Hand-over after the customer visit.

The customer makes welding equipment and sells it by catalogue to pipe shops, small fabricators and training workshops. They want a tilting welding positioner: a powered turntable with a 500 mm hand-lever chuck and a touchscreen cabinet. The welder brings each seam into the flat position and turns it under a still torch. They expect to sell 200 a year. Works cost must stay under €5,000.

What it has to do:

- Carry 600 kg, with the centre of gravity up to 200 mm above the table and 150 mm off its centre.
- Tilt that load from level to upright in 45 s or less, and hold it if the supply fails.
- Turn without end, at a weld speed of 250 mm/min on any diameter from 100 to 600 mm. One seam can last 20 minutes.
- Let work 900 mm across turn freely with the table upright. The level table must be no more than 850 mm above the floor.
- Centre pipe of 100 to 300 mm outside diameter. Pipe tails and purge hoses up to 80 mm pass through the middle.
- Take 350 A of welding current back from the turning work.
- Accept the customer's clamps, which have T-bolts for 18 mm slots to DIN 650.

Where it has to fit:

- Floor space of 1.1 m by 1.25 m, controls included.
- Many buyers may not drill the floor, so it must stand safely without anchors under full load.
- No more than 450 kg, for delivery by tail lift.
- Three-phase 400 V, drawing at most 1.3 kW.
- Indoor halls with spatter and grinding dust. The electrical cabinet must reach IP54.

One emergency stop must end both the motion and the arc.

## Design

**What 600 kg asks of each axis**

Deck, bearing, gear and table stack up to a table face 123 mm above the tilt axis. The load's centre then lies 323 mm up and 150 mm aside, which is √(323² + 150²) = 356 mm from the axis. Tilting needs 600 × 9.81 × 0.356 = 2,096 N m, at about 65° of tilt. Every 10 mm added to the stack costs up to 59 N m, so the motor and its reducer hang under the deck.

With the table upright, turning needs 600 × 9.81 × 0.15 = 883 N m. The weld speed asks for 0.80 rpm on 100 mm and 0.13 rpm on 600 mm.

**How high, and how far forward**

Work 900 mm across must pass over a front cross tube whose top is at 100 mm, so the axis is at least 550 mm up. The table's height limit puts it at 727 mm at most. I choose 615.

During the tilt the load's centre reaches 356 mm forward. The skids reach 397, so the machine stands without anchors, and without ballast that would use up the mass limit.

**Layouts weighed**

| Choice | Option | Result |
|---|---|---|
| Tilt support | Cradle between two cheeks | Chosen |
| | Table overhung from one column | Bearings 150 mm apart would see 8,200 × (299/150 + 1) = 24.5 kN from work, table and cradle alone: over the 23 kN static rating of a 50 mm flanged unit |
| Tilt drive | Small worm reducer, pinion and toothed sector | Chosen; 6:1 also divides the reducer's backlash by six |
| | Worm reducer on the trunnion | Needs over three times the 610 N m of the small one, against the cost aim |
| Table drive | Ring gear round a hollow hub | Chosen; 90 mm bore |
| | Table on the reducer's shaft | Its hollow shaft is 28 mm; 80 mm must pass |
| Frame | Laser-cut plate and sawn tube, welded | Chosen |
| | Cast cheeks | Patterns to pay for at 200 a year, against the cost aim |

**The tilting cradle**

Two 15 mm sides and a 20 mm deck hang on 50 mm trunnions in flanged ball bearings. The sector is bolted to the far side plate, so the tilting torque does not pass through a trunnion. At the rated 2,400 N m, tooth force, work and cradle together put less than 15 kN on the far bearing, against 23 kN static. At the trunnion's 56 mm root that gives at most 15,000 × 47 / 17,240 = 41 MPa. Even trebled for the sharp corner there, that is 123, against 305 at yield for normalised C45.

The far cheek carries both the bearing and the reducer, so one plate holds the gear's centre distance of 297.5 mm. Dowels fix the bearing there.

The sector is module 5 and 25 mm thick. Tooth force is 2,096/0.255 = 8.2 kN, and contact stress 190 × 2.5 × √(8,220/(25 × 85) × 7/6) ≈ 1,010 MPa. Its working teeth are therefore induction-hardened.

**A table that turns round a hole**

A bolted crossed roller ring of 115 × 240 × 28 carries the table. Upright, the work loads it with 5.9 + 2 × 1.69/0.178 = 25 kN equivalent, against 135 kN static.

Endless turning rules out a cable for the weld current. Two 200 A brushes run on a copper ring at the hub's tail. A return clamp on the frame would send the current through the rollers and the gear teeth.

With the table upright, a pipe's tail runs back at the height of the tilt axis. A tube 60 mm high across the cheeks' top would reach 22 mm into an 80 mm tail and stop it about 420 mm behind the table's face. The top rear tube is therefore 50 × 30 mm, laid flat 8 mm above the tail, and the rear web has a gap 110 mm wide below it. In plan, where the tube holds the cheeks square, it has 131,000 mm⁴ against 136,000 for an upright 60 × 40. The web keeps 424 of its 534 mm beside the gap.

**Holding the work**

The 650 × 24 mm table has three T-slots for heavy work. Nuts lie inside the plate and pass over the gear guard. The chuck's scroll moves the jaws 12 mm a turn. Its spiral rises only about 0.6°, so friction keeps the grip. Wound too far, a jaw would leave the spiral and drop. A 6 mm pin in the chuck's body therefore runs in a groove in each jaw's flank, and stops it both ways with two teeth still in the spiral.

**Drives against loads**

| Axis | Work needs | At the reducer | At the motor, efficiency taken as 0.36 |
|---|---|---|---|
| Tilt, 3,600:1 | 2,096 N m | 2,096/(6 × 0.95) = 368 of 610 N m | 368/(600 × 0.36) = 1.7 of 3.75 N m |
| Turn, 1,412:1 | 883 N m | 883/(4.71 × 0.95) = 197 of 230 N m | 197/(300 × 0.36) = 1.8 of 2.58 N m |

The tilt axis is rated at 2,400 N m, which leaves 300 for the cradle's own imbalance. Its inverter limits the motor to 2.75 N m, or 594 N m at the reducer if the efficiency is 0.36. Above 0.37 a stall would overload it, so the limit must be set by torque measured at the reducer.

A 6208 bearing behind each pinion keeps most of the tooth force off the reducer. The tilt one sees about 14 kN at 2,400 N m, against 18 static; a stall against the end stop takes it to about 14 × 594/421 = 20, which is too much. The inverter's limit must therefore come down to less than 540 N m at the reducer, which still covers the 421 needed at 2,400.

The spring-closed brakes hold 8 and 4 N m, where the loads put 0.58 and 0.63 on the rotors.

**Cabinet, cables and stop**

The cabinet hangs beside the near cheek, its top 46 mm below the level table. An 83 mm deep bracket holds its back 27 mm clear of the trunnion's end and leaves room for leads. The tilt motor hangs upright outside the far cheek, which keeps the machine narrow.

The cradle's leads cross in a hanging conduit loop, since that joint moves only 90°. Motor and sensor leads plug in under the cabinet. The stop button drops the main contactor and the relay board's 24 V, which cuts both drives and the arc and closes both brakes.

**Materials and processes at 200 a year**

| Pieces | Material | Process and what it asks |
|---|---|---|
| Skids, cross tubes | S235 tube | Sawn; the cross tubes are vented for welding |
| Cheeks, web, cradle plates | S235 | Laser-cut, welded; the cradle's seats are machined after welding |
| Table | S235 | Laser blank, gantry-milled |
| Trunnions, hub, bearing carrier | C45 | Turned, drilled |
| Sector, ring gear, pinions | 42CrMo4 | Hobbed; pinions and working sector teeth hardened |
| Scroll, jaws | 42CrMo4 | Milled; jaw steps hardened |
| Chuck body | Cast iron | Sand-cast, milled |
| Cabinet, door | DC01, 1.5 mm | Laser-cut, bent |
| Brush holders; ring and bar | Brass; copper | Milled; turned and laser-cut |
| Pendant case | PA12 | Printed; no mould at this volume |

Bought: gearmotors, bearings, brushes, switches, screen, PLC, inverters, signs and fasteners.

**Assembly and service**

The cradle is built up with its ring, hub, turn drive and brushes, then lowered between the cheeks. Trunnions go in from outside, followed by shims for the welded width, then the bearings. Pinion, cam and switches follow, then table, chuck and cabinet. The chuck's jaws go in from its rim, then their stop pins and the scroll from below. Brushes change from behind, and the home switch from below.

**Against the brief**

- 600 kg at 200 and 150 mm: torque met by calculation, 2,096 and 883 N m against 2,400 and 1,000 rated; wear of the ring gear to be tested.
- Tilt time: met, 90° in 39 s. Holding without supply: met by calculation.
- Weld speeds: met, up to 0.97 rpm at 50 Hz. Motor heat during a 20-minute seam at 0.13 rpm: to be tested.
- 900 mm swing: met. The nearest cheek edge is 502 mm from the turning axis.
- Table height: met, 738 mm.
- Chuck of 500 mm: met; it takes pipe from 80 to 370 mm. Through hole: 90 mm, met for hoses, for tails that end up to 400 mm behind the table's face, and for longer ones while the table stays upright. Missed for tilting longer tails: that drives them into the top rear tube or the web. At 400 mm the tail's end swings √(277² + 40²) = 280 mm from the tilt axis, and the tube begins at 288. A sign on the near cheek, beside the cabinet, gives this limit. The miss stays open: the customer must say whether 400 mm is enough; if not, the top rear tube and web must be redrawn.
- Weld return: met on brush ratings, 400 A.
- Slots for the customer's T-bolts: met, 18 mm wide with undercuts of 31 × 12 mm, for heads of 28 × 10 mm.
- Floor space: met, 947 × 1,096 mm over motor box and key switch.
- Standing without anchors: met, 356 against 397 mm.
- Mass: met by estimate, about 355 kg.
- 400 V: met. 1.3 kW: to be measured.
- IP54, and the stop ending motion and arc: to be tested.
- €5,000: not costed; the works cost at 200 a year must be worked out before release.

A weak spot I don't accept: the chuck presses with only about 0.9 kN a jaw, so alone it holds light pipe, roughly 50 kg upright. Heavier work must be bolted down, and falls if that is forgotten. A sign on the chuck's face gives that rule. It must also give the chuck's own limit in mass and overhang, which a load test has still to prove.

Weak spots still open: the sector runs open and needs grease, which holds grinding dust, so it must get a cover. The ring gear's teeth are not hardened and see about 860 MPa, so their wear is to be tested and their life calculated; if either falls short, they must be hardened.

I won't release the machine before that test is done and its figures are on the chuck's sign.

design.py (build123d, millimetres) builds the pieces and their assembly, and ends with product, the parts list, where each made piece names the folder of its shop programs. Its other words: bodies: what moves as one, the first standing still; joins: how the copies of a body hold; joints: a tree, each at 0 in the pose drawn; couples: gears, screws, belts and cables; followers: pushed along until they touch; cables: drawn only; order: each copy with the way it comes from, and how far; show: about six seconds of the product at work; carries: the load of its use; yearly: how many are made in a year; spec: the ratings, loads, sizes and flows of such a product; turn: leaves its place by turning; drives: what moves each axis; tools: tool points with their payload. Part 1 of 4:

FILE: design.py
"""Two-axis welding positioner, 600 kg, with a 500 mm lever chuck and a touchscreen cabinet."""
import math
from collections import namedtuple

from build123d import *


# ---- Axes: they cross over the origin, and the toes point to +x
AXIS_Z = 615
TABLE_RISE = 123  # the table's face above the tilt axis
TILT_RANGE = 90
TABLE_TURN, SCROLL_TURN = 27, 48

# ---- Frame
SKID, TUBE_WALL, TUBE_R = 60, 3, 5
SKID_Y, SKID_FRONT = 272, 397
SKID_LONG = 900
ANCHOR_D, ANCHOR_IN = 18, 30  # floor bolts
CHEEK_T, CHEEK_TOP, CHEEK_FRONT = 10, 693, -13
CHEEK_REAR = -418
CHEEK_IN, CHEEK_OUT = SKID_Y - CHEEK_T / 2, SKID_Y + CHEEK_T / 2
EAR_FRONT, EAR_R, TOE_X = 80, 40, 334
EAR_LOW = 2 * AXIS_Z - CHEEK_TOP
CHEEK_OUTLINE = [(CHEEK_REAR, SKID), (TOE_X, SKID), (TOE_X, 97, 15), (CHEEK_FRONT, 250, 80), (CHEEK_FRONT, EAR_LOW, 20),
                 (EAR_FRONT, EAR_LOW, EAR_R), (EAR_FRONT, CHEEK_TOP, EAR_R), (-338, CHEEK_TOP, 5), (CHEEK_REAR, 626, 5)]
CROSS_W, CROSS_H, VENT_D = 60, 40, 6
CROSS_FRONT_X, CROSS_REAR_X, CROSS_TOP_X = 116, -353, -313
TOP_W, TOP_H, TAIL_GAP = 50, 30, 110  # the top tube lies flat over the path of a pipe's tail, and the web is open below it
BEAD, STITCH_LONG, STITCHES = 5, 60, 5  # the cheeks are stitched to the skids from toe to heel
STITCHES_OUT = [TOE_X - STITCH_LONG / 2 - k * (TOE_X - CHEEK_REAR - STITCH_LONG) / (STITCHES - 1) for k in range(STITCHES)]
STITCHES_IN = [STITCHES_OUT[0], CROSS_FRONT_X + CROSS_W / 2 + BEAD + STITCH_LONG / 2 + 1, *STITCHES_OUT[2:-1]]
WEB_X, WEB_T = -332, 4
WEB_H = CHEEK_TOP - TOP_H - SKID - CROSS_H
STOP_BAR, STOP_LONG, STOP_AT = 55, 215, (-105, 508)  # square bar, placed by its upper front edge; met two degrees past each end of the tilt
CABLE_HOLE_D, NEAR_CABLE_AT, FAR_CABLE_AT = 44, (-290, 150), (-278, 250)  # for the tilt drive's leads
CLIP_D, CLIP_BAND, CLIP_Z, CLIP_EYE = 18, 2.5, 230, 20  # holds them on the rear web
CONDUIT_D, CONDUIT_BEND, CONDUIT_AT, LOOP_LOW = 21, 65, (-290, 520), 235  # the cradle's leads hang in its bore of 17
FITTING_D, FITTING_LONG, FITTING_SEAT = 32, 32, 16
Lead = namedtuple("Lead", "d dx dz socket")  # its place in the clip or conduit, and its socket's thread
LEADS = {"upright": Lead(5, -3.5, 5.2, 16), "level": Lead(5, 3.5, 5.2, 16), "tilt": Lead(11, 0, -3, 20),
         "turn": Lead(10, -3.2, 0, 20), "encoder": Lead(6, 4.6, 2.4, 16), "home": Lead(5, 4.2, -3.4, 16)}

# ---- Fasteners
PITCH = {3: 0.5, 4: 0.7, 5: 0.8, 6: 1, 8: 1.25, 10: 1.5, 12: 1.75, 14: 2}
CLEAR = {3: 3.4, 4: 4.5, 5: 5.5, 6: 6.6, 8: 9, 10: 11, 12: 13.5, 14: 15.5}
CAP_HEAD = {5: (8.5, 4), 6: (10, 5), 8: (13, 6), 10: (16, 8), 12: (18, 10), 14: (21, 12)}  # ISO 4762: diameter, key
COUNTERBORE = {8: 15, 10: 18, 12: 20}
CLINCH_HOLE = 5.4  # for self-clinching nuts M4
SUNK_HEAD = 2.24  # ISO 10642, in diameters
WELD_NUT = {8: (14, 6.5, 10.5, 0.9), 14: (22, 11, 16.8, 1.8)}  # DIN 929: flats, height, and the centring collar's diameter and height
WELD_NUT_HOLE = {d: sizes[2] + 0.2 for d, sizes in WELD_NUT.items()}
STANDOFF_D = {3: 4.2, 6: 8.7}
FIT = 0.03  # play of a pilot or shaft in its seat
EDGE = 1  # lead-in chamfers


def circle_of(diameter, count, start=0.0, centre=(0, 0)):
    turns = [math.radians(start + 360 * k / count) for k in range(count)]
    return [(centre[0] + diameter / 2 * math.cos(t), centre[1] + diameter / 2 * math.sin(t)) for t in turns]


def grid_of(across, up, centre=(0, 0)):
    return [(centre[0] + i * across / 2, centre[1] + j * up / 2) for i, j in ((-1, -1), (1, -1), (1, 1), (-1, 1))]


def polar(radius, angle, aside=0.0):
    c, s = math.cos(math.radians(angle)), math.sin(math.radians(angle))
    return (radius * c - aside * s, radius * s + aside * c)


# ---- Tilt bearings: flanged units UCF210
UCF_SIDE, UCF_BOLTS, UCF_HOLE, UCF_FLANGE, UCF_HUB_D, UCF_HUB = 143, 111, 16, 18, 112, 40
UCF_BORE, UCF_SEAT, UCF_MIDDLE, UCF_OUTER_W, UCF_RIM, UCF_INNER = 50, 90, 22, 24, 62.5, (3, 54.6)
UCF_HOLES = grid_of(UCF_BOLTS, UCF_BOLTS, (0, AXIS_Z))
UCF_WEB, UCF_DOWEL_D, UCF_DOWEL_LONG, UCF_DOWEL_HOLE, UCF_DOWEL_PLAY = 13, 8, 20, 7.97, 0.03
UCF_DOWELS = [(-63, 30), (63, -30)]  # seen from outside; on the far cheek they set the sector's centre distance
NEAR_DOWELS, FAR_DOWELS = [[(side * x, AXIS_Z + y) for x, y in UCF_DOWELS] for side in (1, -1)]
SHIM_D, SHIM_T = 62, 2  # picked from 0 to 4 to take up the welded frame's width
GRUB_ANGLES, GRUB_Z, GRUB_LONG = (0, 120), 46, 8
TRUNNION_HOLE_D = 96

# ---- Cradle, with heights from the tilt axis
SIDE_T, SIDE_OUT = 15, 222
SIDE_IN = SIDE_OUT - SIDE_T
DECK_LOW, DECK_T, DECK_REAR, DECK_FRONT, DECK_HOLE_D, DECK_SEAT = 6, 20, -265, 205, 190, 4
DECK_TOP = DECK_LOW + DECK_T
SIDE_TOP, SIDE_LOW, APRON_T, APRON_H, APRON_IN, COWL_ROOM = 38, -100, 10, 45, 18, 4
SIDE_OUTLINE = [(DECK_REAR, -55, 10), (-210, SIDE_LOW, 10), (155, SIDE_LOW, 10), (DECK_FRONT, -64, 10), (DECK_FRONT, SIDE_TOP, 5), (85, SIDE_TOP, 10),
                (55, 50, 10), (-55, 50, 10), (-85, SIDE_TOP, 10), (DECK_REAR, SIDE_TOP, 5)]
PILOT_D, PILOT_LONG, COLLAR_D, COLLAR_LONG, SHOULDER_D = 40, 12, 92, 30, 56
SHOULDER_END = CHEEK_OUT + UCF_INNER[0] - SHIM_T - SIDE_OUT
TRUNNION_END = SHOULDER_END + 55
TRUNNION_HOLES, TRUNNION_SINK = circle_of(73, 6), 9
GUARD_T, GUARD_H, GUARD_R, GUARD_NOSE_R = 2, 65, 175, 60  # round the table's gear and its pinion
GUARD_GAP = 3  # of its lid, round what turns; the lid keeps out fingers and spatter that come through the table's slots
GUARD_FOOT_W, GUARD_FOOT_T, GUARD_FOOT_OUT, GUARD_SCREW_R, GUARD_TAP = 24, 4, 24, 189, 10
GUARD_TAPS = circle_of(2 * GUARD_SCREW_R, 3)
GREASE_D, GREASE_Z, GREASE_ANGLE = 10, 44, 30  # lets a grease gun's nozzle at the teeth, and no finger
ARM_T, ARM_W, ARM_X, ARM_Z, ARM_END, TIE_YS = 6, 26, -100, -150, -78, (-125, -92)  # carries the conduit's loop
END_TAP = 20  # depth of the M8 threads in the shafts' ends

# ---- Open gearing
PINION_TEETH, SECTOR_TEETH, RING_TEETH, TILT_MODULE, TURN_MODULE = 17, 102, 80, 5, 4
BACKLASH, HOB_NOSE = 0.15, 0.25  # off each wheel's teeth; the radius at the hob's tip, in modules
PINION_ANGLE = 61 * 360 / SECTOR_TEETH  # behind and below the tilt axis
TILT_PINION_AT = polar(TILT_MODULE * (SECTOR_TEETH + PINION_TEETH) / 2, PINION_ANGLE)
TURN_PINION_AT = (-TURN_MODULE * (RING_TEETH + PINION_TEETH) / 2, 0)
SECTOR_T, SECTOR_BORE, SECTOR_WINDOW_D, DOWEL_D, DOWEL_LONG = 25, 94, 80, 10, 36
SECTOR_TIP = TILT_MODULE * (SECTOR_TEETH + 2) / 2
SECTOR_END = 88.5 * 360 / SECTOR_TEETH  # the last gap
SECTOR_BACK = [polar(SECTOR_TIP + 5, SECTOR_END), polar(238, SECTOR_END), (186, 20, 20), (70, 68, 20), (-70, 68, 20), (-235, 8), (-SECTOR_TIP - 5, 8)]
SECTOR_HOLES = [(side * x, y) for side in (-1, 1) for x, y in ((165, -25), (145, -80), (90, -85))]
SECTOR_DOWELS = [(-110, -35), (110, -35)]
SECTOR_WINDOWS = [polar(180, angle) for angle in (226, 260, 294)]
WASHER_D, WASHER_T = 44, 8
BALL_BORE, BALL_D, BALL_W, BALL_PITCH, BALL_SHOULDER, BALL_Z = 40, 80, 18, 60, 47, 1  # a 6208 behind each pinion takes the teeth's force off the reducer
CARRIER_D, CARRIER_T, CARRIER_PILOT, CARRIER_SINK = 158, 16, 6, 11
HOOD_T, HOOD_W, HOOD_H, HOOD_STEP, HOOD_FOOT_W, HOOD_FOOT_OUT = 2, 104, 63, (-38, 32), 50, 26  # over the tilt pinion; the sector passes under the step
HOOD_TAPS = circle_of(136, 2, 135)
HOOD_HOLES = [polar(x, -PINION_ANGLE, y) for x, y in HOOD_TAPS]

# ---- Gearmotors: double worm reducers of the NMRV series with IEC B14 motors
Worm = namedtuple("Worm", "centres length foot crown width faces boss neck ratio")
Motor = namedtuple("Motor", "flange spigot shaft shaft_long body length box_top box extra brake")
Drive = namedtuple("Drive", "main first motor way spigot bolts bolt hub hub_long bore seat module face collar key")
Key = namedtuple("Key", "w h seat long short")
TILT = Drive(Worm(90, 206, 103, 135, 100, 134, 160, 140, 60), Worm(50, 120, 60, 84, 70, 87, 100, 80, 10),
             Motor(120, 80, 19, 40, 156, 237, 124, 98, 55, 103), -1, 110, 130, 10, 54, 140, 35, 38, TILT_MODULE, 50, 24, Key(10, 8, 5, 100, 45))
TURN = Drive(Worm(63, 144, 72, 102, 85, 106, 110, 95, 30), Worm(40, 100, 50, 71, 60, 73, 87, 70, 10),
             Motor(105, 70, 14, 30, 138, 213, 112, 94, 72, 87), 1, 80, 95, 8, 45, 112, 28, 30, TURN_MODULE, 42, 36, Key(8, 7, 4, 80, 36))  # the 063 with the larger of its two bores
ROOT_R = 1  # where the turn shaft enters its reducer, and bends most; the hollow shaft's chamfer clears it
PINION_KEYS = (0, 180)  # two keys count as one and a half: at the rated torques they bear 134 MPa (tilt, one way) and 112 (turn)
BRAKE_LONG, LEAD_IN = 43, 18  # the leads of brake and encoder enter so far behind their faces
MOTOR_GLAND_D, MOTOR_GLAND_OUT, MOTOR_GLAND_DROP = 22, 12, 26  # out of the terminal box, and below its top
TILT_REDUCER_AT = (TILT_PINION_AT[0], AXIS_Z + TILT_PINION_AT[1])
CARRIER_HOLES = circle_of(TILT.bolts, 8, 22.5)[2:]  # the six that the sector doesn't cover
TILT_REDUCER_HOLES = [(TILT_REDUCER_AT[0] + x, TILT_REDUCER_AT[1] + y) for x, y in CARRIER_HOLES]
TURN_REDUCER_HOLES = circle_of(TURN.bolts, 8, 22.5, TURN_PINION_AT)[1:-1]  # the six that the ring gear doesn't cover

# ---- Limit switches on the far cheek: x rearward, y up, z outward
CAM_R, CAM_LIFT, CAM_FOOT, CAM_TOP, CAM_T = 41, 4, 14, 6, 8  # foot and top: half the lobe, in degrees
TRIP_ANGLE, ROLLER_D = 12, 12  # at each end of the tilt a switch stands so far from the lobe, half way up its ramp
CAM_Z = SIDE_OUT + TRUNNION_END - CHEEK_OUT
SWITCH_W, SWITCH_T, SWITCH_FROM, SWITCH_TO, SWITCH_ANGLES = 40, 16, 60, 109, (-TILT_RANGE - TRIP_ANGLE, TRIP_ANGLE)
SWITCH_Z = CAM_Z + CAM_T / 2 - SWITCH_T / 2
SWITCH_EYES = [(85, -12.5), (85, 12.5)]
SWITCH_HOLES = [polar(x, angle, y) for angle in SWITCH_ANGLES for x, y in SWITCH_EYES]
HOLDER_T, HOLDER_SPAN, HOLDER_BEND, HOLDER_SET = 5, (25, 112), -125, 4  # turning the cam sets one switch, sliding the bracket in its slots the other
HOLDER_FACE = [(-45, HOLDER_BEND + 2 * HOLDER_T), (HOLDER_SPAN[1], HOLDER_BEND + 2 * HOLDER_T), (HOLDER_SPAN[1], 45, 5), (62, 45, 5), (62, -62, 50), (-45, -62, 5)]
HOLDER_FOOT = -165
HOLDER_HOLES = [(45, -150), (90, -150)]

# ---- Spindle: bolted crossed roller ring 115 x 240 x 28
RING_BORE, RING_D, RING_W, RING_PITCH, RING_ROLLER, RING_SINK = 115, 240, 28, 178, 8, 8.6
RING_INNER_HOLES, RING_OUTER_HOLES = circle_of(139, 12), circle_of(217, 12, 15)
RING_LOW = DECK_TOP - DECK_SEAT
RING_TOP = RING_LOW + RING_W
HUB_BORE, HUB_FLANGE_D, HUB_FLANGE_T, HUB_PILOT_D, HUB_TAIL, HUB_SPIGOT, HUB_PLAY = 90, 162, 5, 110, 88, 4, 0.1
GEAR_FACE, GEAR_BOSS_D, GEAR_SINK = 30, 300, 14
HOME_AT, HOME_GAP, TARGET_AT = (142, 0), 2, polar(142, -TABLE_TURN)

# ---- Weld return
TRACK_D, TRACK_W, TRACK_LIP, TRACK_HOLES = 140, 40, 6, circle_of(102, 4, 45)
BRUSH_W, BRUSH_T, BRUSH_PLAY = 25, 32, 0.2
BRUSH_BACK, BRUSH_ANGLES, BRUSH_SCREW_R, BRUSH_SCREW_APART = 120, (-45, -105), 116, 44
BOX_FROM, BOX_TO, BOX_W, BOX_H, BOX_TAP = 73, 141, 58, 38, 12
CAP_T, CAP_SEAT, CAP_HOLES, BRAID_D = 6, 2, [(-21, 0), (21, 0)], 8  # the brush goes in from behind, and its insulating cap keeps the current out of the spring
BOX_FLOOR = BOX_TO + CAP_SEAT
SPRING_D, SPRING_WIRE, SPRING_COILS, SPRING_FREE = 20, 1.4, 7, 65
PAD_T, PAD_SINK, PAD_SINK_D = 15, 10, 13
PAD_OUTLINE = [(-85, -78, 8), (-85, -185, 8), (150, -185, 8), (150, -35, 8), (70, -35, 5), (30, -78, 60)]
PAD_HOLES = [(-73, -165), (133, -168), (135, -50)]
BRUSH_HOLES = [polar(BRUSH_SCREW_R, angle, side * BRUSH_SCREW_APART / 2) for angle in BRUSH_ANGLES for side in (-1, 1)]
BAR_T, BAR_W, BAR_R, BAR_ANGLE = 8, 36, math.hypot(*BRUSH_HOLES[0]), sum(BRUSH_ANGLES) / 2
BAR_TAPS = [polar(BAR_R, angle) for angle in BRUSH_ANGLES]  # for the braids' lugs
BRAID_LUG_T, BRAID_LUG_D, BRAID_LUG_LONG, DISC_T = 3, 11.5, 32, 1.5
GROUND_AT = polar(165, BAR_ANGLE)
BOX_TOP = (BRUSH_T + BRUSH_PLAY) / 2
BRUSH_H = DECK_LOW - PAD_T - BOX_TOP

# ---- Table
TABLE_D, TABLE_T = 650, 24
GROOVE_RADII, GROOVE_DEPTH = range(175, 301, 25), 1
SLOT_W, SLOT_FROM, SLOT_TO, SLOT_ENTRY_D, BOLT_ANGLE = 18, 100, 270, 42, 60
UNDERCUT_W, UNDERCUT_H, UNDERCUT_TO = 31, 12, SLOT_TO + 8  # T-slot 18 to DIN 650, open below: nuts DIN 508 and bolts DIN 787 to M16 lie inside the plate
T_NUT_W, T_NUT_FOOT, T_NUT_NECK, T_NUT_H = 28, 10, 17.7, 20  # DIN 508
TABLE_HOLES, TABLE_SINK = circle_of(262, 6, 30), 11
GEAR_H = TABLE_RISE - TABLE_T - RING_TOP - HUB_FLANGE_T

# ---- Chuck, with heights from the table's face
CHUCK_D, CHUCK_BORE, CHUCK_TOP, CHUCK_SKIRT, LAND_TOP, LAND_W = 500, 240, 50, 17, 59, 76
CHUCK_HOLES, CHUCK_SINK = circle_of(290, 3, BOLT_ANGLE), 13
CHUCK_DOWELS, CHUCK_DOWEL_IN, DOWEL_PLAY = circle_of(290, 2, 100), 14, 0.1  # centre the chuck on the table
JOURNAL_D, JOURNAL_PLAY, RECESS_D, RECESS_TOP = 330, 0.2, 482, 33.2
RETAINER_D, RETAINER_T, RETAINER_HOLES = 370, 12, circle_of(290, 3, 30)
FELT_D, FELT_BORE, FELT_T, FELT_SEAT, FELT_PLAY = 14, 5, 5, 4.1, 0.5  # oiled wool felt SAE F-5, squeezed by a sixth: about 40 N in all
FELTS_AT = circle_of(350, 3)  # they keep the empty scroll from creeping
SCROLL_D, SCROLL_LOW, SCROLL_H, RIB_H, RIB_W = 480, RETAINER_T + 0.05, 21, 5.3, 5.6
SPIRAL_PITCH, SPIRAL_START, SPIRAL_ARCS = 12, 171, 32  # six arcs a turn
LEVER_W, LEVER_T, LEVER_FROM, LEVER_TO, LEVER_HOLES = 36, 10, 190, 320, [(203, 0), (229, 0)]
JAW_W, JAW_NOSE, JAW_BACK, JAW_END, JAW_TRAVEL, NOSE_W, NOSE_TOP = 28, 75, 83, 250, (-35, 110), 12, 112
JAW_STEPS = [(103, 122), (175, 95), (JAW_END, 65)]  # outer face and top of each step
JAW_STOP_D, JAW_STOP_LONG, JAW_STOP_AT, JAW_STOP_PLAY = 6, 16, (204, 15), 0.5  # a pin beside each jaw, in a groove in its flank
JAW_STOPS = [polar(JAW_STOP_AT[0], 120 * k, JAW_STOP_AT[1]) for k in range(3)]
SIGN_W, SIGN_H, SIGN_T, SIGN_HOLES = 90, 40, 1, [(-38, 0), (38, 0)]
CHUCK_SIGN_R, TAIL_SIGN_AT = 205, (50, 140)  # on the chuck's face, and on the near cheek beside the cabinet
JAW_LOW, TOOTH_LOW, TOOTH_W, TOOTH_RADII = RECESS_TOP, 28.2, 5.8, (240, 165)
GUIDE_LOW, GUIDE_TOP, GUIDE_DEEP, GUIDE_PLAY, SLOT_FLOOR = 43, 53, 5, 0.1, 27.5
SERRATION_W, SERRATION_DEEP, SERRATION_PITCH, SERRATIONS = 1.5, 1, 7, 3

# ---- Cabinet: x across, y up, z toward the door
CAB_W, CAB_H, CAB_D, CAB_X, CAB_Z, CAB_BACK = 430, 540, 200, -223, 422, -360
SHEET, DOOR_D, DOOR_GAP, DOOR_LAPS = 1.5, 20, 2, (2.8, 1.3)
LIP, GUTTER, GASKET_T, GASKET_W = 22, 16.5, 6, 15
DOOR_FACE = CAB_D + DOOR_GAP + DOOR_D
HAT_T, HAT_W, HAT_H, HAT_FLANGE, HAT_AT = 4, 206, 468, 36, (-239, 434)
HAT_D = -CAB_BACK - CHEEK_OUT
HAT_HOLES, HAT_FLANGE_HOLES = grid_of(124, 428), grid_of(HAT_W + HAT_FLANGE + 8, 400)
HAT_CABLE_D, HAT_CABLE_AT = 56, (CONDUIT_AT[0] - HAT_AT[0], CONDUIT_AT[1] - HAT_AT[1])
CAB_HOLES = [(x + HAT_AT[0] - CAB_X, y + HAT_AT[1] - CAB_Z) for x, y in HAT_FLANGE_HOLES]
ENTRY_W, ENTRY_D, ENTRY_R, ENTRY_LAP, ENTRY_T, ENTRY_AT = 260, 80, 25, 14, 2, (0, 97)
ENTRY_SEAL_T, ENTRY_GAP = 2, 1.6  # the entry plate's rubber gasket, free and fitted
ENTRY_HOLES = [(x, ENTRY_AT[1] + side * (ENTRY_D + ENTRY_LAP) / 2) for x in (-85, 0, 60) for side in (-1, 1)]
GLAND_AT, GLAND_D, GLAND_H, PENDANT_CABLE_D = (-57, 168), 20, 42, 11
SOCKET_D, SOCKET_APART, SOCKET_Y, SOCKET_DEEP, PLUG_LONG = 20, 42, 70, 14, 52  # in a row under the cabinet
SOCKET_SIZES = {"mains": SOCKET_D, **{name: run.socket for name, run in LEADS.items()}, "welder": SOCKET_D, "foot switch": SOCKET_D}
SOCKETS_AT = {name: (SOCKET_APART * (4 - k), SOCKET_Y) for k, name in enumerate(SOCKET_SIZES)}
ISOLATOR_AT, ISOLATOR_D = (-90, 120), 22  # on the left wall
HINGE_D, HINGE_LONG, HINGE_PIN, HINGE_OUT, HINGE_BACK, HINGE_YS = 12, 60, 7, 7, 5, (-180, 180)
PANEL_HOLE, BUTTON_D = 22.5, 22  # IEC 60947 mounting hole
BUTTON_APART, BUTTON_ROWS = 94, (-56, -124)
GREEN_AT, RED_AT = [(-BUTTON_APART, BUTTON_ROWS[0]), (BUTTON_APART, BUTTON_ROWS[0])], (0, BUTTON_ROWS[0])
KEY_AT, STOP_BUTTON_AT = (-BUTTON_APART, BUTTON_ROWS[1]), (BUTTON_APART, BUTTON_ROWS[1])
CONTROLS_AT = [*GREEN_AT, RED_AT, KEY_AT, STOP_BUTTON_AT]
LEGEND_T = 2
SCREEN_W, SCREEN_H, SCREEN_RIM, SCREEN_T, SCREEN_DEEP = 232, 208, 16, 6, 34
SCREEN_AT = (0, 112)
SCREEN_HOLES = grid_of(SCREEN_W - SCREEN_RIM, SCREEN_H - SCREEN_RIM, SCREEN_AT)
SCREEN_CUT = (SCREEN_W - 2 * SCREEN_RIM, SCREEN_H - 2 * SCREEN_RIM)
LATCH_AT, LATCH_W, LATCH_LONG, LATCH_DROP, LATCH_BOSS = (149, 22), 32, 106, 27, 20
LATCH_HOLES = [(LATCH_AT[0], LATCH_AT[1] + y) for y in (18, -60)]
TONGUE_Z, TONGUE_T, TONGUE_RAMP = -DOOR_D - DOOR_GAP - SHEET, 4, 3
TONGUE_WASHER_D, TONGUE_WASHER_T = 15, 1.2  # ISO 7093

# ---- Backplate and its gear
PLATE_W, PLATE_H, PLATE_T, PLATE_Z, PLATE_HOLES = 370, 480, 2, 16, grid_of(330, 440)
RAIL_LONG, RAIL_X, RAIL_YS, RAIL_W, RAIL_H = 250, -50, (165, 20, -190), 35, 7.5  # EN 60715 TH 35
RAIL_HOLES = [(RAIL_X + side * (RAIL_LONG / 2 - 8), y) for y in RAIL_YS for side in (-1, 1)]
Gear = namedtuple("Gear", "x row w h d poles")
BREAKER, SUPPLY = Gear(-134, 0, 53, 82, 70, 3), Gear(-136, 1, 40, 90, 100, 4)
FILTER, CONTACTOR = Gear(-74, 0, 50, 90, 70, 3), Gear(-18, 0, 45, 78, 86, 4)
PLC, SAFETY, TERMINALS = Gear(-42, 1, 130, 90, 75, 16), Gear(44, 1, 23, 100, 112, 3), Gear(-70, 2, 149, 44, 44, 24)
INVERTER, INVERTERS_AT, FOOT = (72, 142, 130), {"tilt": (130, 130), "turn": (130, -85)}, 12
UNIT_HOLES = [(x, y + side * (INVERTER[1] + FOOT) / 2) for x, y in INVERTERS_AT.values() for side in (-1, 1)]
BOARD_W, BOARD_H, BOARD_T, BOARD_AT, BOARD_Z, BOARD_PROP, BOARD_PLUG_H = 130, 64, 1.6, (-95, -105), 10, 19, 12
BOARD_HOLES = [(x, side * (BOARD_H / 2 - 5)) for x in (5 - BOARD_W / 2, BOARD_PROP, BOARD_W / 2 - 5) for side in (-1, 1)]
BOARD_PLUGS = [(-7, 25), (-32, -25), (2, -25), (36, -25)]  # inputs and 24 V, tilt brake, turn brake, welder
BOARD_POSTS = [(BOARD_AT[0] + x, BOARD_AT[1] + y) for x, y in BOARD_HOLES]
EARTH_AT, LUG_T, LUG_LONG, LOCK_T = (70, -140), 0.8, 18, 0.9
PLATE_NUTS = RAIL_HOLES + UNIT_HOLES + [EARTH_AT]
WELD_STUD_M, WELD_STUD_PITCH, WELD_STUD_L, WELD_STUD_FLANGE, WELD_STUD_H = 4, 0.7, 8, 5.5, 1  # ISO 13918 PT
SHELL_EARTH_AT, DOOR_EARTH_AT = (-235, 110), (-120, -215)

# ---- Pendant
PENDANT_LONG, PENDANT_W, PENDANT_H, PENDANT_WALL, PENDANT_FACE_T = 105, 72, 23, 3, 1.5
PENDANT_AT, PENDANT_TURN, PENDANT_CABLE_Z, PENDANT_BUSH_D = (-80, -449), -26, 12, 15
PENDANT_BUTTONS = [(x, y) for x in (-21, 6, 33) for y in (-19, 19)]
PENDANT_LAMP, PENDANT_BUTTON_D, PENDANT_LAMP_D = (20, 0), 12, 8
PENDANT_POSTS = [(-42, -25), (-42, 25), (43, 0)]
COIL_AT = (-304, -478)


# ======== Features

CUT = Mode.SUBTRACT
LOW = (Align.CENTER, Align.CENTER, Align.MIN)
HERE = [(0, 0)]


def rod(d, z0, z1, at=HERE, mode=Mode.ADD):
    with Locations(*[(x, y, z0) for x, y in at]):
        Cylinder(d / 2, z1 - z0, align=LOW, mode=mode)


def bore(d, z0, z1, at=HERE):
    rod(d, z0, z1, at, CUT)


def seat(d, z0, z1, ends=(-1, 1), at=HERE):
    """A fitting bore with a lead-in at its lower (-1) and upper (1) end."""
    bore(d, z0, z1, at)
    for end in ends:
        with Locations(*[(x, y, z1 - EDGE if end > 0 else z0) for x, y in at]):
            Cone(*(d / 2, d / 2 + EDGE)[::end], EDGE, align=LOW, mode=CUT)


def rod_x(d, x0, x1, y=0.0, z=0.0, mode=Mode.ADD):
    with Locations(((x0 + x1) / 2, y, z)):
        Cylinder(d / 2, x1 - x0, rotation=(0, 90, 0), mode=mode)


def block(x0, x1, y0, y1, z0, z1, mode=Mode.ADD):
    with Locations(((x0 + x1) / 2, (y0 + y1) / 2, z0)):
        Box(x1 - x0, y1 - y0, z1 - z0, align=LOW, mode=mode)


def slab(w, h, z0, z1, at=HERE, mode=Mode.ADD):
    with Locations(*[(x, y, z0) for x, y in at]):
        Box(w, h, z1 - z0, align=LOW, mode=mode)


def drill_depth(d, depth):
    return depth + 2.5 * PITCH[d]


def tapped(d, face, depth, at=HERE):
    """Blind threads from the face at that height: downward, or upward if depth is negative."""
    bore(d, *sorted((face, face - depth)), at)
    bore(round(d - PITCH[d] + 0.01, 1), *sorted((face, face - math.copysign(drill_depth(d, abs(depth)), depth))), at)


def countersunk(d, top, at=HERE):
    bore(CLEAR[d], 0, top, at)
    with Locations(*[(x, y, top - SUNK_HEAD * d / 2) for x, y in at]):
        Cone(0, SUNK_HEAD * d / 2, SUNK_HEAD * d / 2, align=LOW, mode=CUT)


def outline(corners, plane=Plane.XY):
    """A closed outline through corners (x, y), or (x, y, radius) where they are rounded."""
    with BuildSketch(plane) as shape:
        with BuildLine():
            Polyline(*[c[:2] for c in corners], close=True)
        make_face()
        for x, y, radius in (c for c in corners if len(c) == 3):
            fillet(shape.vertices().sort_by_distance((x, y, 0))[0], radius)
    return shape.sketch


def pad(corners, z0, z1, mode=Mode.ADD):
    extrude(outline(corners, Plane.XY.offset(z0)), z1 - z0, dir=(0, 0, 1), mode=mode)


def rounded(w, h, radius, centre=(0, 0)):
    return [(x, y, radius) for x, y in grid_of(w, h, centre)]


def mirrored(half):
    return [(-x, y) for x, y in half[::-1]] + half


def spun(profile):
    revolve(outline(profile, Plane.XZ), Axis.Z)


def folded(line, t, plane):
    """The section of sheet t thick along a middle line with square bends, each of inside radius t."""
    ways = [Vector(b[0] - a[0], b[1] - a[1]).normalized() for a, b in zip(line, line[1:])]
    sides = {1: [], -1: []}
    for k, (x, y) in enumerate(line):
        near = ways[max(k - 1, 0):k + 1]
        for side, corners in sides.items():
            corner = (x - side * t / 2 * sum(w.Y for w in near), y + side * t / 2 * sum(w.X for w in near))
            corners.append(corner if len(near) == 1 else (*corner, t if near[0].cross(near[1]).Z * side > 0 else 2 * t))
    return outline(sides[1] + sides[-1][::-1], plane)


def teeth_of(module, teeth):
    """An involute spur wheel of 20 degrees, with a tooth on +x and the root fillet that the hob's rounded tip leaves."""
    pitch, angle, nose = module * teeth / 2, math.radians(20), HOB_NOSE * module
    base, tip, deep = pitch * math.cos(angle), pitch + module, 1.25 * module - nose
    thick = math.pi * module / 4 - BACKLASH / 2

    def flank(r):
        roll = math.acos(base / r)
        return r, math.degrees(thick / pitch + math.tan(angle) - angle - math.tan(roll) + roll)

    def root(lean):
        x, y = pitch - deep - nose * math.cos(lean), deep * math.tan(lean) + nose * math.sin(lean)
        return math.hypot(x, y), math.degrees((thick + deep * math.tan(angle) + nose / math.cos(angle) + deep * math.tan(lean)) / pitch - math.atan2(y, x))

    start = max(root(math.pi / 2 - angle)[0], base + 0.01)
    face = [flank(start + (tip - start) * f) for f in (0, 0.08, 0.25, 0.5, 0.75, 1)]
    blend = [root(math.radians(lean)) for lean in (0, 25, 45, 58)] + face[:1]
    edges = []
    for k in range(teeth):
        mid, step = 360 * k / teeth, 360 / teeth
        edges += [Edge.make_spline([Vector(polar(r, mid + side * half)) for r, half in curve]) for side in (-1, 1) for curve in (face, blend)]
        edges.append(Edge.make_three_point_arc(*[polar(tip, mid + f * face[-1][1]) for f in (-1, 0, 1)]))
        edges.append(Edge.make_three_point_arc(*[polar(blend[0][0], mid + a) for a in (blend[0][1], step / 2, step - blend[0][1])]))
    return Face(Wire(edges))


# ======== Frame


def tube_section(w, h):
    with BuildSketch(Plane.YZ) as section:
        RectangleRounded(w, h, TUBE_R)
        RectangleRounded(w - 2 * TUBE_WALL, h - 2 * TUBE_WALL, TUBE_R - TUBE_WALL, mode=CUT)
    return section.sketch


def make_skid():
    end = SKID_LONG / 2
    with BuildPart() as skid:
        extrude(tube_section(SKID, SKID), end, both=True)
        mitres = [(-end - 1, -SKID / 2 - 1), (end + 1, -SKID / 2 - 1), (end - SKID - 1, SKID / 2 + 1), (SKID + 1 - end, SKID / 2 + 1)]
        extrude(outline(mitres, Plane.XZ), SKID, both=True, mode=Mode.INTERSECT)
        bore(ANCHOR_D, -SKID, 0, [(ANCHOR_IN - end, 0), (end - ANCHOR_IN, 0)])
    return skid.part


def make_cross_tube():
    with BuildPart() as tube:
        extrude(tube_section(CROSS_W, CROSS_H), CHEEK_IN, both=True)
        bore(VENT_D, -CROSS_H, 0)  # vents the welded tube
    return tube.part


def make_top_tube():
    with BuildPart() as tube:
        extrude(tube_section(TOP_W, TOP_H), CHEEK_IN, both=True)
        bore(VENT_D, -TOP_H, 0)
    return tube.part


def cheek_plate(cable_at, dowels):
    pad(CHEEK_OUTLINE, 0, CHEEK_T)
    bore(TRUNNION_HOLE_D, 0, CHEEK_T, [(0, AXIS_Z)])
    bore(WELD_NUT_HOLE[14], 0, CHEEK_T, UCF_HOLES)
    bore(UCF_DOWEL_HOLE, 0, CHEEK_T, dowels)
    bore(CABLE_HOLE_D, 0, CHEEK_T, [cable_at])


NEAR_CHEEK_TAPS = [(HAT_AT[0] + x, HAT_AT[1] + y) for x, y in HAT_HOLES]
TAIL_SIGN_TAPS = [(TAIL_SIGN_AT[0] + x, TAIL_SIGN_AT[1] + y) for x, y in SIGN_HOLES]
FAR_CHEEK_TAPS = [(-x, AXIS_Z + y) for x, y in HOLDER_HOLES]
WEB_TAPS = [(0, CLIP_Z + CLIP_EYE - SKID - CROSS_H - WEB_H / 2)]


def make_near_cheek():
    with BuildPart() as cheek:
        cheek_plate(NEAR_CABLE_AT, NEAR_DOWELS)
        bore(FITTING_D + 0.5, 0, CHEEK_T, [CONDUIT_AT])
        bore(10, 0, CHEEK_T, NEAR_CHEEK_TAPS)
        bore(4, 0, CHEEK_T, TAIL_SIGN_TAPS)
    return cheek.part


def make_far_cheek():
    with BuildPart() as cheek:
        cheek_plate(FAR_CABLE_AT, FAR_DOWELS)
        seat(TILT.spigot + 2 * FIT, 0, CHEEK_T, [-1], [TILT_REDUCER_AT])
        bore(CLEAR[TILT.bolt], 0, CHEEK_T, TILT_REDUCER_HOLES)
        bore(6, 0, CHEEK_T, FAR_CHEEK_TAPS)
    return cheek.part


def make_rear_web():
    with BuildPart() as web:
        slab(2 * CHEEK_IN, WEB_H, 0, WEB_T)
        bore(5, 0, WEB_T, WEB_TAPS)
        tail = AXIS_Z - SKID - CROSS_H - WEB_H / 2
        bore(TAIL_GAP, 0, WEB_T, [(0, tail)])
        block(-TAIL_GAP / 2, TAIL_GAP / 2, tail, WEB_H / 2, 0, WEB_T, CUT)
    return web.part


def make_stop_block():
    """Its tail carries the blow along the cheek to the rear web, and is mitred to pass under the conduit's fitting."""
    with BuildPart() as stop:
        pad([(-STOP_LONG, -STOP_BAR), (0, -STOP_BAR), (0, 0), (STOP_BAR - STOP_LONG, 0)], 0, STOP_BAR)
    return stop.part


# ======== Cradle


def make_deck():
    with BuildPart() as deck:
        block(DECK_REAR, DECK_FRONT, -SIDE_IN, SIDE_IN, 0, DECK_T)
        bore(DECK_HOLE_D, 0, DECK_T)
        seat(RING_D + 2 * FIT, DECK_T - DECK_SEAT, DECK_T, [1])  # seat of the roller ring
        bore(8, 0, DECK_T, RING_OUTER_HOLES)
        seat(TURN.spigot + FIT, 0, DECK_T, [1], [TURN_PINION_AT])  # the reducer's spigot, and above it the pinion's bearing
        bore(CLEAR[TURN.bolt], 0, DECK_T, TURN_REDUCER_HOLES)
        bore(12, 0, DECK_T, [HOME_AT])  # M12 x 1: the home switch is set and changed from below
        bore(6, 0, DECK_T, PAD_HOLES)
        tapped(6, DECK_T, GUARD_TAP, GUARD_TAPS)
    return deck.part


def side_plate(outside):
    pad(SIDE_OUTLINE, 0, SIDE_T)
    seat(PILOT_D, 0, SIDE_T, [outside])
    bore(8, 0, SIDE_T, TRUNNION_HOLES)


def make_near_side():
    with BuildPart() as side:
        side_plate(1)
    return side.part


def make_far_side():
    with BuildPart() as side:
        side_plate(-1)
        bore(10, 0, SIDE_T, SECTOR_HOLES)
        bore(DOWEL_D, 0, SIDE_T, SECTOR_DOWELS)
    return side.part


def make_apron():
    with BuildPart() as apron:
        slab(2 * SIDE_IN, APRON_H, 0, APRON_T)
        motor = (TURN.main.neck + TURN.first.faces / 2, APRON_H / 2 - TURN.main.faces / 2 - TURN.first.centres)
        bore(TURN.motor.body + 2 * COWL_ROOM, 0, APRON_T, [motor])  # the turn motor's cowl passes under it
    return apron.part


GUARD_ANGLE = math.degrees(math.acos((GUARD_R - GUARD_NOSE_R) / TURN_PINION_AT[0]))  # where its straights leave the large arc


def guard_outline(inset):
    with BuildSketch() as shape:
        with BuildLine():
            front = CenterArc((0, 0), GUARD_R - inset, -GUARD_ANGLE, 2 * GUARD_ANGLE)
            nose = CenterArc(TURN_PINION_AT, GUARD_NOSE_R - inset, GUARD_ANGLE, 360 - 2 * GUARD_ANGLE)
            Line(front @ 1, nose @ 0)
            Line(nose @ 1, front @ 0)
        make_face()
    return shape.sketch


def make_gear_guard():
    with BuildPart() as guard:
        for inset, mode in ((0, Mode.ADD), (GUARD_T, CUT)):
            extrude(guard_outline(inset), GUARD_H, dir=(0, 0, 1), mode=mode)
        with Locations(Rot(0, 0, GREASE_ANGLE)):
            rod_x(GREASE_D, 0, 2 * GUARD_R, z=GREASE_Z, mode=CUT)
    return guard.part


def make_guard_lid():
    with BuildPart() as lid:
        extrude(guard_outline(GUARD_T / 2), GUARD_T, dir=(0, 0, 1))
        bore(GEAR_BOSS_D + 2 * GUARD_GAP, 0, GUARD_T)
        bore(WASHER_D + 2 * GUARD_GAP, 0, GUARD_T, [TURN_PINION_AT])
    return lid.part


def make_guard_foot():
    with BuildPart() as foot:
        w, end = GUARD_FOOT_W / 2, GUARD_R + GUARD_FOOT_OUT
        pad([(GUARD_R - 5, -w), (end, -w, 5), (end, w, 5), (GUARD_R - 5, w)], 0, GUARD_FOOT_T)
        bore(2 * GUARD_R, 0, GUARD_FOOT_T)
        bore(CLEAR[6], 0, GUARD_FOOT_T, GUARD_TAPS[:1])
    return foot.part


ARM_LINE = [(ARM_END, ARM_T / 2), (ARM_T / 2 - SIDE_IN, ARM_T / 2), (ARM_T / 2 - SIDE_IN, SIDE_LOW - ARM_Z + 30)]


def make_cable_arm():
    with BuildPart() as arm:
        extrude(folded(ARM_LINE, ARM_T, Plane.YZ), ARM_W / 2, both=True)
    return arm.part


def trunnion_profile():
    pilot, journal = (PILOT_D - FIT) / 2, (UCF_BORE - 0.01) / 2
    return [(pilot - EDGE, -PILOT_LONG), (pilot, EDGE - PILOT_LONG), (pilot, 0), (COLLAR_D / 2, 0), (COLLAR_D / 2, COLLAR_LONG), (SHOULDER_D / 2, COLLAR_LONG),
            (SHOULDER_D / 2, SHOULDER_END), (journal, SHOULDER_END), (journal, TRUNNION_END - EDGE), (journal - EDGE, TRUNNION_END)]


def make_trunnion():
    with BuildPart() as trunnion:
        spun([(0, -PILOT_LONG), *trunnion_profile(), (0, TRUNNION_END)])
        bore(CLEAR[8], 0, COLLAR_LONG, TRUNNION_HOLES)
        bore(COUNTERBORE[8], COLLAR_LONG - TRUNNION_SINK, COLLAR_LONG, TRUNNION_HOLES)
        tapped(8, TRUNNION_END, END_TAP)
    return trunnion.part


def make_sector():
    with BuildPart() as sector:
        extrude(teeth_of(TILT_MODULE, SECTOR_TEETH), SECTOR_T, dir=(0, 0, 1))
        pad([*SECTOR_BACK, (-SECTOR_TIP - 5, -SECTOR_TIP - 5), (SECTOR_BACK[0][0], -SECTOR_TIP - 5)], 0, SECTOR_T, Mode.INTERSECT)
        bore(SECTOR_BORE, 0, SECTOR_T)
        bore(SECTOR_WINDOW_D, 0, SECTOR_T, SECTOR_WINDOWS)
        bore(CLEAR[10], 0, SECTOR_T, SECTOR_HOLES)
        bore(DOWEL_D, 0, SECTOR_T, SECTOR_DOWELS)
    return sector.part


# ======== Pinions and their shafts: z = 0 is the end of the reducer's hollow shaft


def keyway_top(drive, d):
    return d / 2 + drive.key.h - drive.key.seat + 0.3  # DIN 6885


def pinion(drive):
    with BuildPart() as wheel:
        extrude(teeth_of(drive.module, PINION_TEETH), drive.face, dir=(0, 0, 1))
        seat(drive.seat, 0, drive.face)
        slab(2 * keyway_top(drive, drive.seat), drive.key.w, 0, drive.face, mode=CUT)
    return wheel.part


def shaft_profile(drive):
    r, end, journal, shoulder = (drive.bore - 0.02) / 2, (drive.seat - 0.02) / 2, (BALL_BORE + 0.01) / 2, BALL_SHOULDER / 2  # the journal is k5
    low, top, abut = 1 - drive.hub_long, drive.collar + drive.face - 1, min(drive.bore + 12, BALL_BORE - 1) / 2
    root = (r, 0, ROOT_R) if drive is TURN else (r, 0)
    return [(r - EDGE, low), (r, low + EDGE), root, (abut, 0), (journal, BALL_Z), (journal, BALL_Z + BALL_W), (shoulder, BALL_Z + BALL_W),
            (shoulder, drive.collar), (end, drive.collar), (end, top - EDGE), (end - EDGE, top)]


def keyseats(drive):
    """Middle, length, shaft diameter and angle of each key: the worm wheel's, then the pinion's."""
    return [(-drive.hub_long / 2, drive.key.long, drive.bore, 0), *[(drive.collar + drive.face / 2 - 0.5, drive.key.short, drive.seat, angle) for angle in PINION_KEYS]]


def pinion_shaft(drive):
    profile = shaft_profile(drive)
    with BuildPart() as shaft:
        spun([(0, profile[0][1]), *profile, (0, profile[-1][1])])
        for middle, length, d, angle in keyseats(drive):
            with BuildSketch(Plane.YZ.rotated((0, 0, angle)).offset(d / 2 - drive.key.seat)):
                with Locations((0, middle)):
                    SlotOverall(length, drive.key.w, rotation=90)
            extrude(amount=drive.key.h, mode=CUT)
        tapped(8, profile[-1][1], END_TAP)
        tapped(8, profile[0][1], -END_TAP)
    return shaft.part


def make_tilt_pinion():
    return pinion(TILT)


def make_turn_pinion():
    return pinion(TURN)


def make_tilt_shaft():
    return pinion_shaft(TILT)


def make_turn_shaft():
    return pinion_shaft(TURN)


def carrier_profile():
    """z = 0 lies on the cheek."""
    pilot = TILT.spigot / 2
    return [(pilot - EDGE, -CARRIER_PILOT), (pilot, EDGE - CARRIER_PILOT), (pilot, 0), (CARRIER_D / 2, 0), (CARRIER_D / 2, CARRIER_T)]


def make_bearing_carrier():
    with BuildPart() as carrier:
        spun([(0, -CARRIER_PILOT), *carrier_profile(), (0, CARRIER_T)])
        seat(BALL_D + FIT, -CARRIER_PILOT, CARRIER_T, [1])
        bore(CLEAR[TILT.bolt], 0, CARRIER_T, CARRIER_HOLES)
        bore(COUNTERBORE[TILT.bolt], CARRIER_T - CARRIER_SINK, CARRIER_T, CARRIER_HOLES)
        bore(6, 0, CARRIER_T, HOOD_TAPS)
    return carrier.part


HOOD_WALL, HOOD_ROOF, HOOD_FLAT = (HOOD_W - HOOD_T) / 2, HOOD_H - HOOD_T / 2, HOOD_W / 2 - 2 * HOOD_T
HOOD_ACROSS = mirrored([(HOOD_WALL, HOOD_ROOF), (HOOD_WALL, HOOD_T / 2), (HOOD_W / 2 + HOOD_FOOT_OUT, HOOD_T / 2)])
HOOD_ALONG = [(-HOOD_WALL, HOOD_STEP[1]), (-HOOD_WALL, HOOD_ROOF), (HOOD_WALL, HOOD_ROOF), (HOOD_WALL, 2 * HOOD_T)]


def make_pinion_guard():
    """x points away from the tilt axis."""
    with BuildPart() as hood:
        extrude(folded(HOOD_ACROSS, HOOD_T, Plane.YZ), HOOD_FLAT, both=True)
        block(-HOOD_W, HOOD_STEP[0], -HOOD_W, HOOD_W, 0, HOOD_STEP[1], CUT)
        slab(HOOD_W, 2 * HOOD_W, 0, 2 * HOOD_T, [(side * (HOOD_W + HOOD_FOOT_W) / 2, 0) for side in (-1, 1)], CUT)
        extrude(folded(HOOD_ALONG, HOOD_T, Plane.XZ), HOOD_FLAT, both=True)
        bore(CLEAR[6], 0, HOOD_T, HOOD_HOLES)
    return hood.part


def make_end_washer():
    with BuildPart() as washer:
        rod(WASHER_D, 0, WASHER_T)
        countersunk(8, WASHER_T)
    return washer.part


def trip_lift():
    """How far the ramp has pushed a plunger in at the end of the tilt: 1.9, and 0.5 more with each degree."""
    (x0, y0), (x1, y1) = polar(CAM_R, CAM_FOOT), polar(CAM_R + CAM_LIFT, CAM_TOP)
    normal = math.atan2(x1 - x0, y0 - y1)
    return (x0 * math.cos(normal) + y0 * math.sin(normal) + ROLLER_D / 2) / math.cos(normal - math.radians(TRIP_ANGLE)) - ROLLER_D / 2 - CAM_R


def make_limit_cam():
    with BuildPart() as cam:
        with BuildSketch():
            with BuildLine():
                base = CenterArc((0, 0), CAM_R, CAM_FOOT - 90, 360 - 2 * CAM_FOOT)
                nose = CenterArc((0, 0), CAM_R + CAM_LIFT, -90 - CAM_TOP, 2 * CAM_TOP)
                Line(base @ 1, nose @ 0)
                Line(nose @ 1, base @ 0)
            make_face()
        extrude(amount=CAM_T)
        bore(CLEAR[8], 0, CAM_T)
    return cam.part


HOLDER_LINE = [(HOLDER_FOOT, HOLDER_T / 2), (HOLDER_BEND + HOLDER_T / 2, HOLDER_T / 2), (HOLDER_BEND + HOLDER_T / 2, SWITCH_Z - HOLDER_T / 2), (HOLDER_BEND + 20, SWITCH_Z - HOLDER_T / 2)]


def make_switch_bracket():
    with BuildPart() as bracket:
        extrude(folded(HOLDER_LINE, HOLDER_T, Plane.YZ.offset(HOLDER_SPAN[0])), HOLDER_SPAN[1] - HOLDER_SPAN[0], dir=(1, 0, 0))
        pad(HOLDER_FACE, SWITCH_Z - HOLDER_T, SWITCH_Z)
        bore(5, SWITCH_Z - HOLDER_T, SWITCH_Z, SWITCH_HOLES)
        with BuildSketch():
            with Locations(*HOLDER_HOLES):
                SlotCenterToCenter(HOLDER_SET, CLEAR[6])
        extrude(amount=HOLDER_T, mode=CUT)
    return bracket.part


# ======== Spindle and table


def hub_profile():
    """z = 0 lies on the roller ring."""
    journal, pilot, top = (RING_BORE - FIT) / 2, (HUB_PILOT_D - HUB_PLAY) / 2, HUB_FLANGE_T + GEAR_H + HUB_SPIGOT - 0.5
    return [(journal - EDGE, -HUB_TAIL), (journal, EDGE - HUB_TAIL), (journal, 0), (HUB_FLANGE_D / 2, 0), (HUB_FLANGE_D / 2, HUB_FLANGE_T),
            (pilot, HUB_FLANGE_T), (pilot, top - EDGE), (pilot - EDGE, top)]


TRACK_TAP = 12


def make_hub():
    profile = hub_profile()
    with BuildPart() as hub:
        spun([(HUB_BORE / 2, -HUB_TAIL), *profile, (HUB_BORE / 2, profile[-1][1])])
        bore(CLEAR[8], 0, HUB_FLANGE_T, RING_INNER_HOLES)
        tapped(5, -HUB_TAIL, -TRACK_TAP, TRACK_HOLES)
    return hub.part


GEAR_TAP, TARGET_TAP = 20, 12


def make_ring_gear():
    with BuildPart() as gear:
        extrude(teeth_of(TURN_MODULE, RING_TEETH), GEAR_FACE, dir=(0, 0, 1))
        rod(GEAR_BOSS_D, GEAR_FACE, GEAR_H)
        seat(HUB_PILOT_D, 0, GEAR_H, [-1])
        bore(CLEAR[8], 0, GEAR_H, RING_INNER_HOLES)
        bore(COUNTERBORE[8], GEAR_H - GEAR_SINK, GEAR_H, RING_INNER_HOLES)
        tapped(10, GEAR_H, GEAR_TAP, TABLE_HOLES)
        bore(10 - PITCH[10], 0, GEAR_H, TABLE_HOLES)
        tapped(6, 0, -TARGET_TAP, [TARGET_AT])
    return gear.part

def make_table():
    """z = 0 is the face."""
    with BuildPart() as table:
        rod(TABLE_D, -TABLE_T, 0)
        chamfer(table.edges().filter_by(GeomType.CIRCLE).group_by(Axis.Z)[-1], EDGE)
        for r in GROOVE_RADII:
            revolve(outline([(r - 2 * GROOVE_DEPTH, GROOVE_DEPTH), (r, -GROOVE_DEPTH), (r + 2 * GROOVE_DEPTH, GROOVE_DEPTH)], Plane.XZ), Axis.Z, mode=CUT)
        for width, end, high in ((SLOT_W, SLOT_TO, TABLE_T), (UNDERCUT_W, UNDERCUT_TO, UNDERCUT_H)):
            with BuildSketch(Plane.XY.offset(-TABLE_T)):
                with PolarLocations((SLOT_FROM + end) / 2, 3, BOLT_ANGLE):
                    SlotCenterToCenter(end - SLOT_FROM, width)
            extrude(amount=high, mode=CUT)
        bore(SLOT_ENTRY_D, -TABLE_T, 0, circle_of(2 * SLOT_FROM, 3, BOLT_ANGLE))
        bore(HUB_BORE, -TABLE_T, 0)
        seat(HUB_PILOT_D, -TABLE_T, HUB_SPIGOT - TABLE_T, [-1])
        bore(CLEAR[10], -TABLE_T, 0, TABLE_HOLES)
        bore(COUNTERBORE[10], -TABLE_SINK, 0, TABLE_HOLES)
        bore(DOWEL_D + DOWEL_PLAY, -TABLE_T, 0, CHUCK_DOWELS)
    return table.part


# ======== Weld return


def make_ground_ring():
    with BuildPart() as ring:
        rod(TRACK_D, 0, TRACK_W)
        chamfer(ring.edges().filter_by(GeomType.CIRCLE), EDGE)
        bore(HUB_BORE, 0, TRACK_LIP)
        seat(RING_BORE, TRACK_LIP, TRACK_W, [1])
        bore(CLEAR[5], 0, TRACK_LIP, TRACK_HOLES)
    return ring.part


BOX_HOLES = [(BRUSH_SCREW_R, side * BRUSH_SCREW_APART / 2) for side in (-1, 1)]
BOX_SIDE = (BRUSH_W + BRUSH_PLAY) / 2
CAP_OUTLINE = [(-BOX_W / 2, BOX_TOP - BOX_H, 2), (-BRAID_D / 2 - 0.5, BOX_TOP - BOX_H, 2), (-BRAID_D / 2 - 0.5, BRAID_D / 2 + 0.5, 4), (BRAID_D / 2 + 0.5, BRAID_D / 2 + 0.5, 4),
               (BRAID_D / 2 + 0.5, BOX_TOP - BOX_H, 2), (BOX_W / 2, BOX_TOP - BOX_H, 2), (BOX_W / 2, BOX_TOP - 0.5, 2), (-BOX_W / 2, BOX_TOP - 0.5, 2)]


def make_brush_holder():
    with BuildPart() as holder:
        block(BOX_FROM, BOX_TO, -BOX_W / 2, BOX_W / 2, BOX_TOP - BOX_H, BOX_TOP)
        block(BOX_FROM, BOX_TO, -BOX_SIDE, BOX_SIDE, -BOX_TOP, BOX_TOP, CUT)
        bore(CLEAR[6], BOX_TOP - BOX_H, BOX_TOP, BOX_HOLES)
        with Locations(Plane.YZ):
            tapped(5, BOX_TO, BOX_TAP, CAP_HOLES)
    return holder.part


def make_brush_cap():
    """Drawn with the spring's seat up; the braid leaves through the slot."""
    with BuildPart() as cap:
        pad(CAP_OUTLINE, 0, CAP_T)
        bore(SPRING_D + 1, CAP_T - CAP_SEAT, CAP_T)
        bore(CLEAR[5], 0, CAP_T, CAP_HOLES)
    return cap.part


def make_brush_spring():
    with BuildPart() as spring:
        rod(SPRING_D, 0, BOX_FLOOR - BRUSH_BACK)
        bore(SPRING_D - 2 * SPRING_WIRE, 0, BOX_FLOOR - BRUSH_BACK)
    return spring.part


def make_brush_pad():
    with BuildPart() as plate:
        pad(PAD_OUTLINE, 0, PAD_T)
        bore(CLEAR[6], 0, PAD_T, PAD_HOLES + BRUSH_HOLES)
        bore(PAD_SINK_D, PAD_T - PAD_SINK, PAD_T, BRUSH_HOLES)  # keeps the heads off the deck
    return plate.part


def make_ground_bar():
    reach = 42
    with BuildPart() as bar:
        with BuildSketch():
            with BuildLine(mode=Mode.PRIVATE) as middle:
                CenterArc((0, 0), BAR_R, BAR_ANGLE - reach, 2 * reach)
            SlotArc(middle.edge(), BAR_W)
            SlotCenterPoint(polar((BAR_R + 5 + math.hypot(*GROUND_AT)) / 2, BAR_ANGLE), GROUND_AT, BAR_W)
        extrude(amount=BAR_T)
        bore(CLEAR[6], 0, BAR_T, BRUSH_HOLES)
        bore(CLEAR[12], 0, BAR_T, [GROUND_AT])
        bore(6, 0, BAR_T, BAR_TAPS)
    return bar.part


# ======== Chuck

RETAINER_TAP, LEVER_TAP = 12, 9
DOWEL_REAMED, DOWEL_DRILLED = CHUCK_DOWEL_IN + 1, CHUCK_DOWEL_IN + 2


def lands(stock=0):
    """Three ribs with cast flanks of 45 degrees, which reach past the rim."""
    rise = LAND_TOP - CHUCK_TOP
    for k in range(3):
        section = mirrored([(LAND_W / 2 + rise + 1, CHUCK_TOP - 1), (LAND_W / 2 - stock, LAND_TOP + stock)])
        extrude(outline(section, Plane.YZ.rotated((0, 0, 120 * k))), CHUCK_D, dir=(*polar(1, 120 * k), 0))


def make_chuck_body():
    wide, neck = JAW_W + GUIDE_PLAY, JAW_W - 2 * GUIDE_DEEP + 1
    half = [(wide / 2, SLOT_FLOOR), (wide / 2, GUIDE_LOW + GUIDE_PLAY / 2), (neck / 2, GUIDE_LOW + GUIDE_PLAY / 2),
            (neck / 2, GUIDE_TOP - GUIDE_PLAY / 2), (wide / 2, GUIDE_TOP - GUIDE_PLAY / 2), (wide / 2, LAND_TOP)]
    with BuildPart() as body:
        rod(CHUCK_D + 20, CHUCK_SKIRT, CHUCK_TOP)
        lands()
        rod(CHUCK_D, 0, LAND_TOP, mode=Mode.INTERSECT)
        bore(RECESS_D, 0, RECESS_TOP)
        rod(JOURNAL_D - JOURNAL_PLAY, RETAINER_T, RECESS_TOP)
        bore(CHUCK_BORE, 0, LAND_TOP)
        for k in range(3):
            guide = outline(half + [(-y, z) for y, z in half[::-1]], Plane.YZ.rotated((0, 0, 120 * k)))
            extrude(guide, CHUCK_D, dir=(*polar(1, 120 * k), 0), mode=CUT)
        bore(CLEAR[12], 0, CHUCK_TOP, CHUCK_HOLES)
        bore(COUNTERBORE[12], CHUCK_TOP - CHUCK_SINK, CHUCK_TOP, CHUCK_HOLES)
        tapped(6, RETAINER_T, -RETAINER_TAP, RETAINER_HOLES)
        bore(DOWEL_D, RETAINER_T, RETAINER_T + DOWEL_REAMED, CHUCK_DOWELS)
        bore(DOWEL_D - 0.3, RETAINER_T, RETAINER_T + DOWEL_DRILLED, CHUCK_DOWELS)
        bore(JAW_STOP_D, RECESS_TOP, RECESS_TOP + JAW_STOP_LONG + 1, JAW_STOPS)
        tapped(4, CHUCK_TOP, 8, [polar(CHUCK_SIGN_R, BOLT_ANGLE, x) for x, _ in SIGN_HOLES])
    return body.part


def make_retainer():
    """Drawn with its underside up."""
    with BuildPart() as ring:
        rod(RETAINER_D, 0, RETAINER_T)
        bore(CHUCK_BORE, 0, RETAINER_T)
        bore(CLEAR[12], 0, RETAINER_T, CHUCK_HOLES)
        countersunk(6, RETAINER_T, [(x, -y) for x, y in RETAINER_HOLES])
        bore(CLEAR[10], 0, RETAINER_T, [(x, -y) for x, y in CHUCK_DOWELS])
        bore(FELT_D + FELT_PLAY, 0, FELT_SEAT, FELTS_AT)
    return ring.part


def make_felt_ring():
    with BuildPart() as ring:
        rod(FELT_D, 0, FELT_T)
        bore(FELT_BORE, 0, FELT_T)
    return ring.part


def spiral_arc(k, offset=0.0):
    """Centre and radius of the k-th sixth of a turn: the rib is the involute of a hexagon."""
    side = SPIRAL_PITCH / 6
    return polar(side, 60 * k + 120), SPIRAL_START + side * (k + 0.5) + offset


def spiral_point(k, part, offset=0.0):
    (x, y), radius = spiral_arc(k, offset)
    dx, dy = polar(radius, 60 * (k + part))
    return (x + dx, y + dy)


SCROLL_TAPS = [(-x, y) for x, y in LEVER_HOLES]
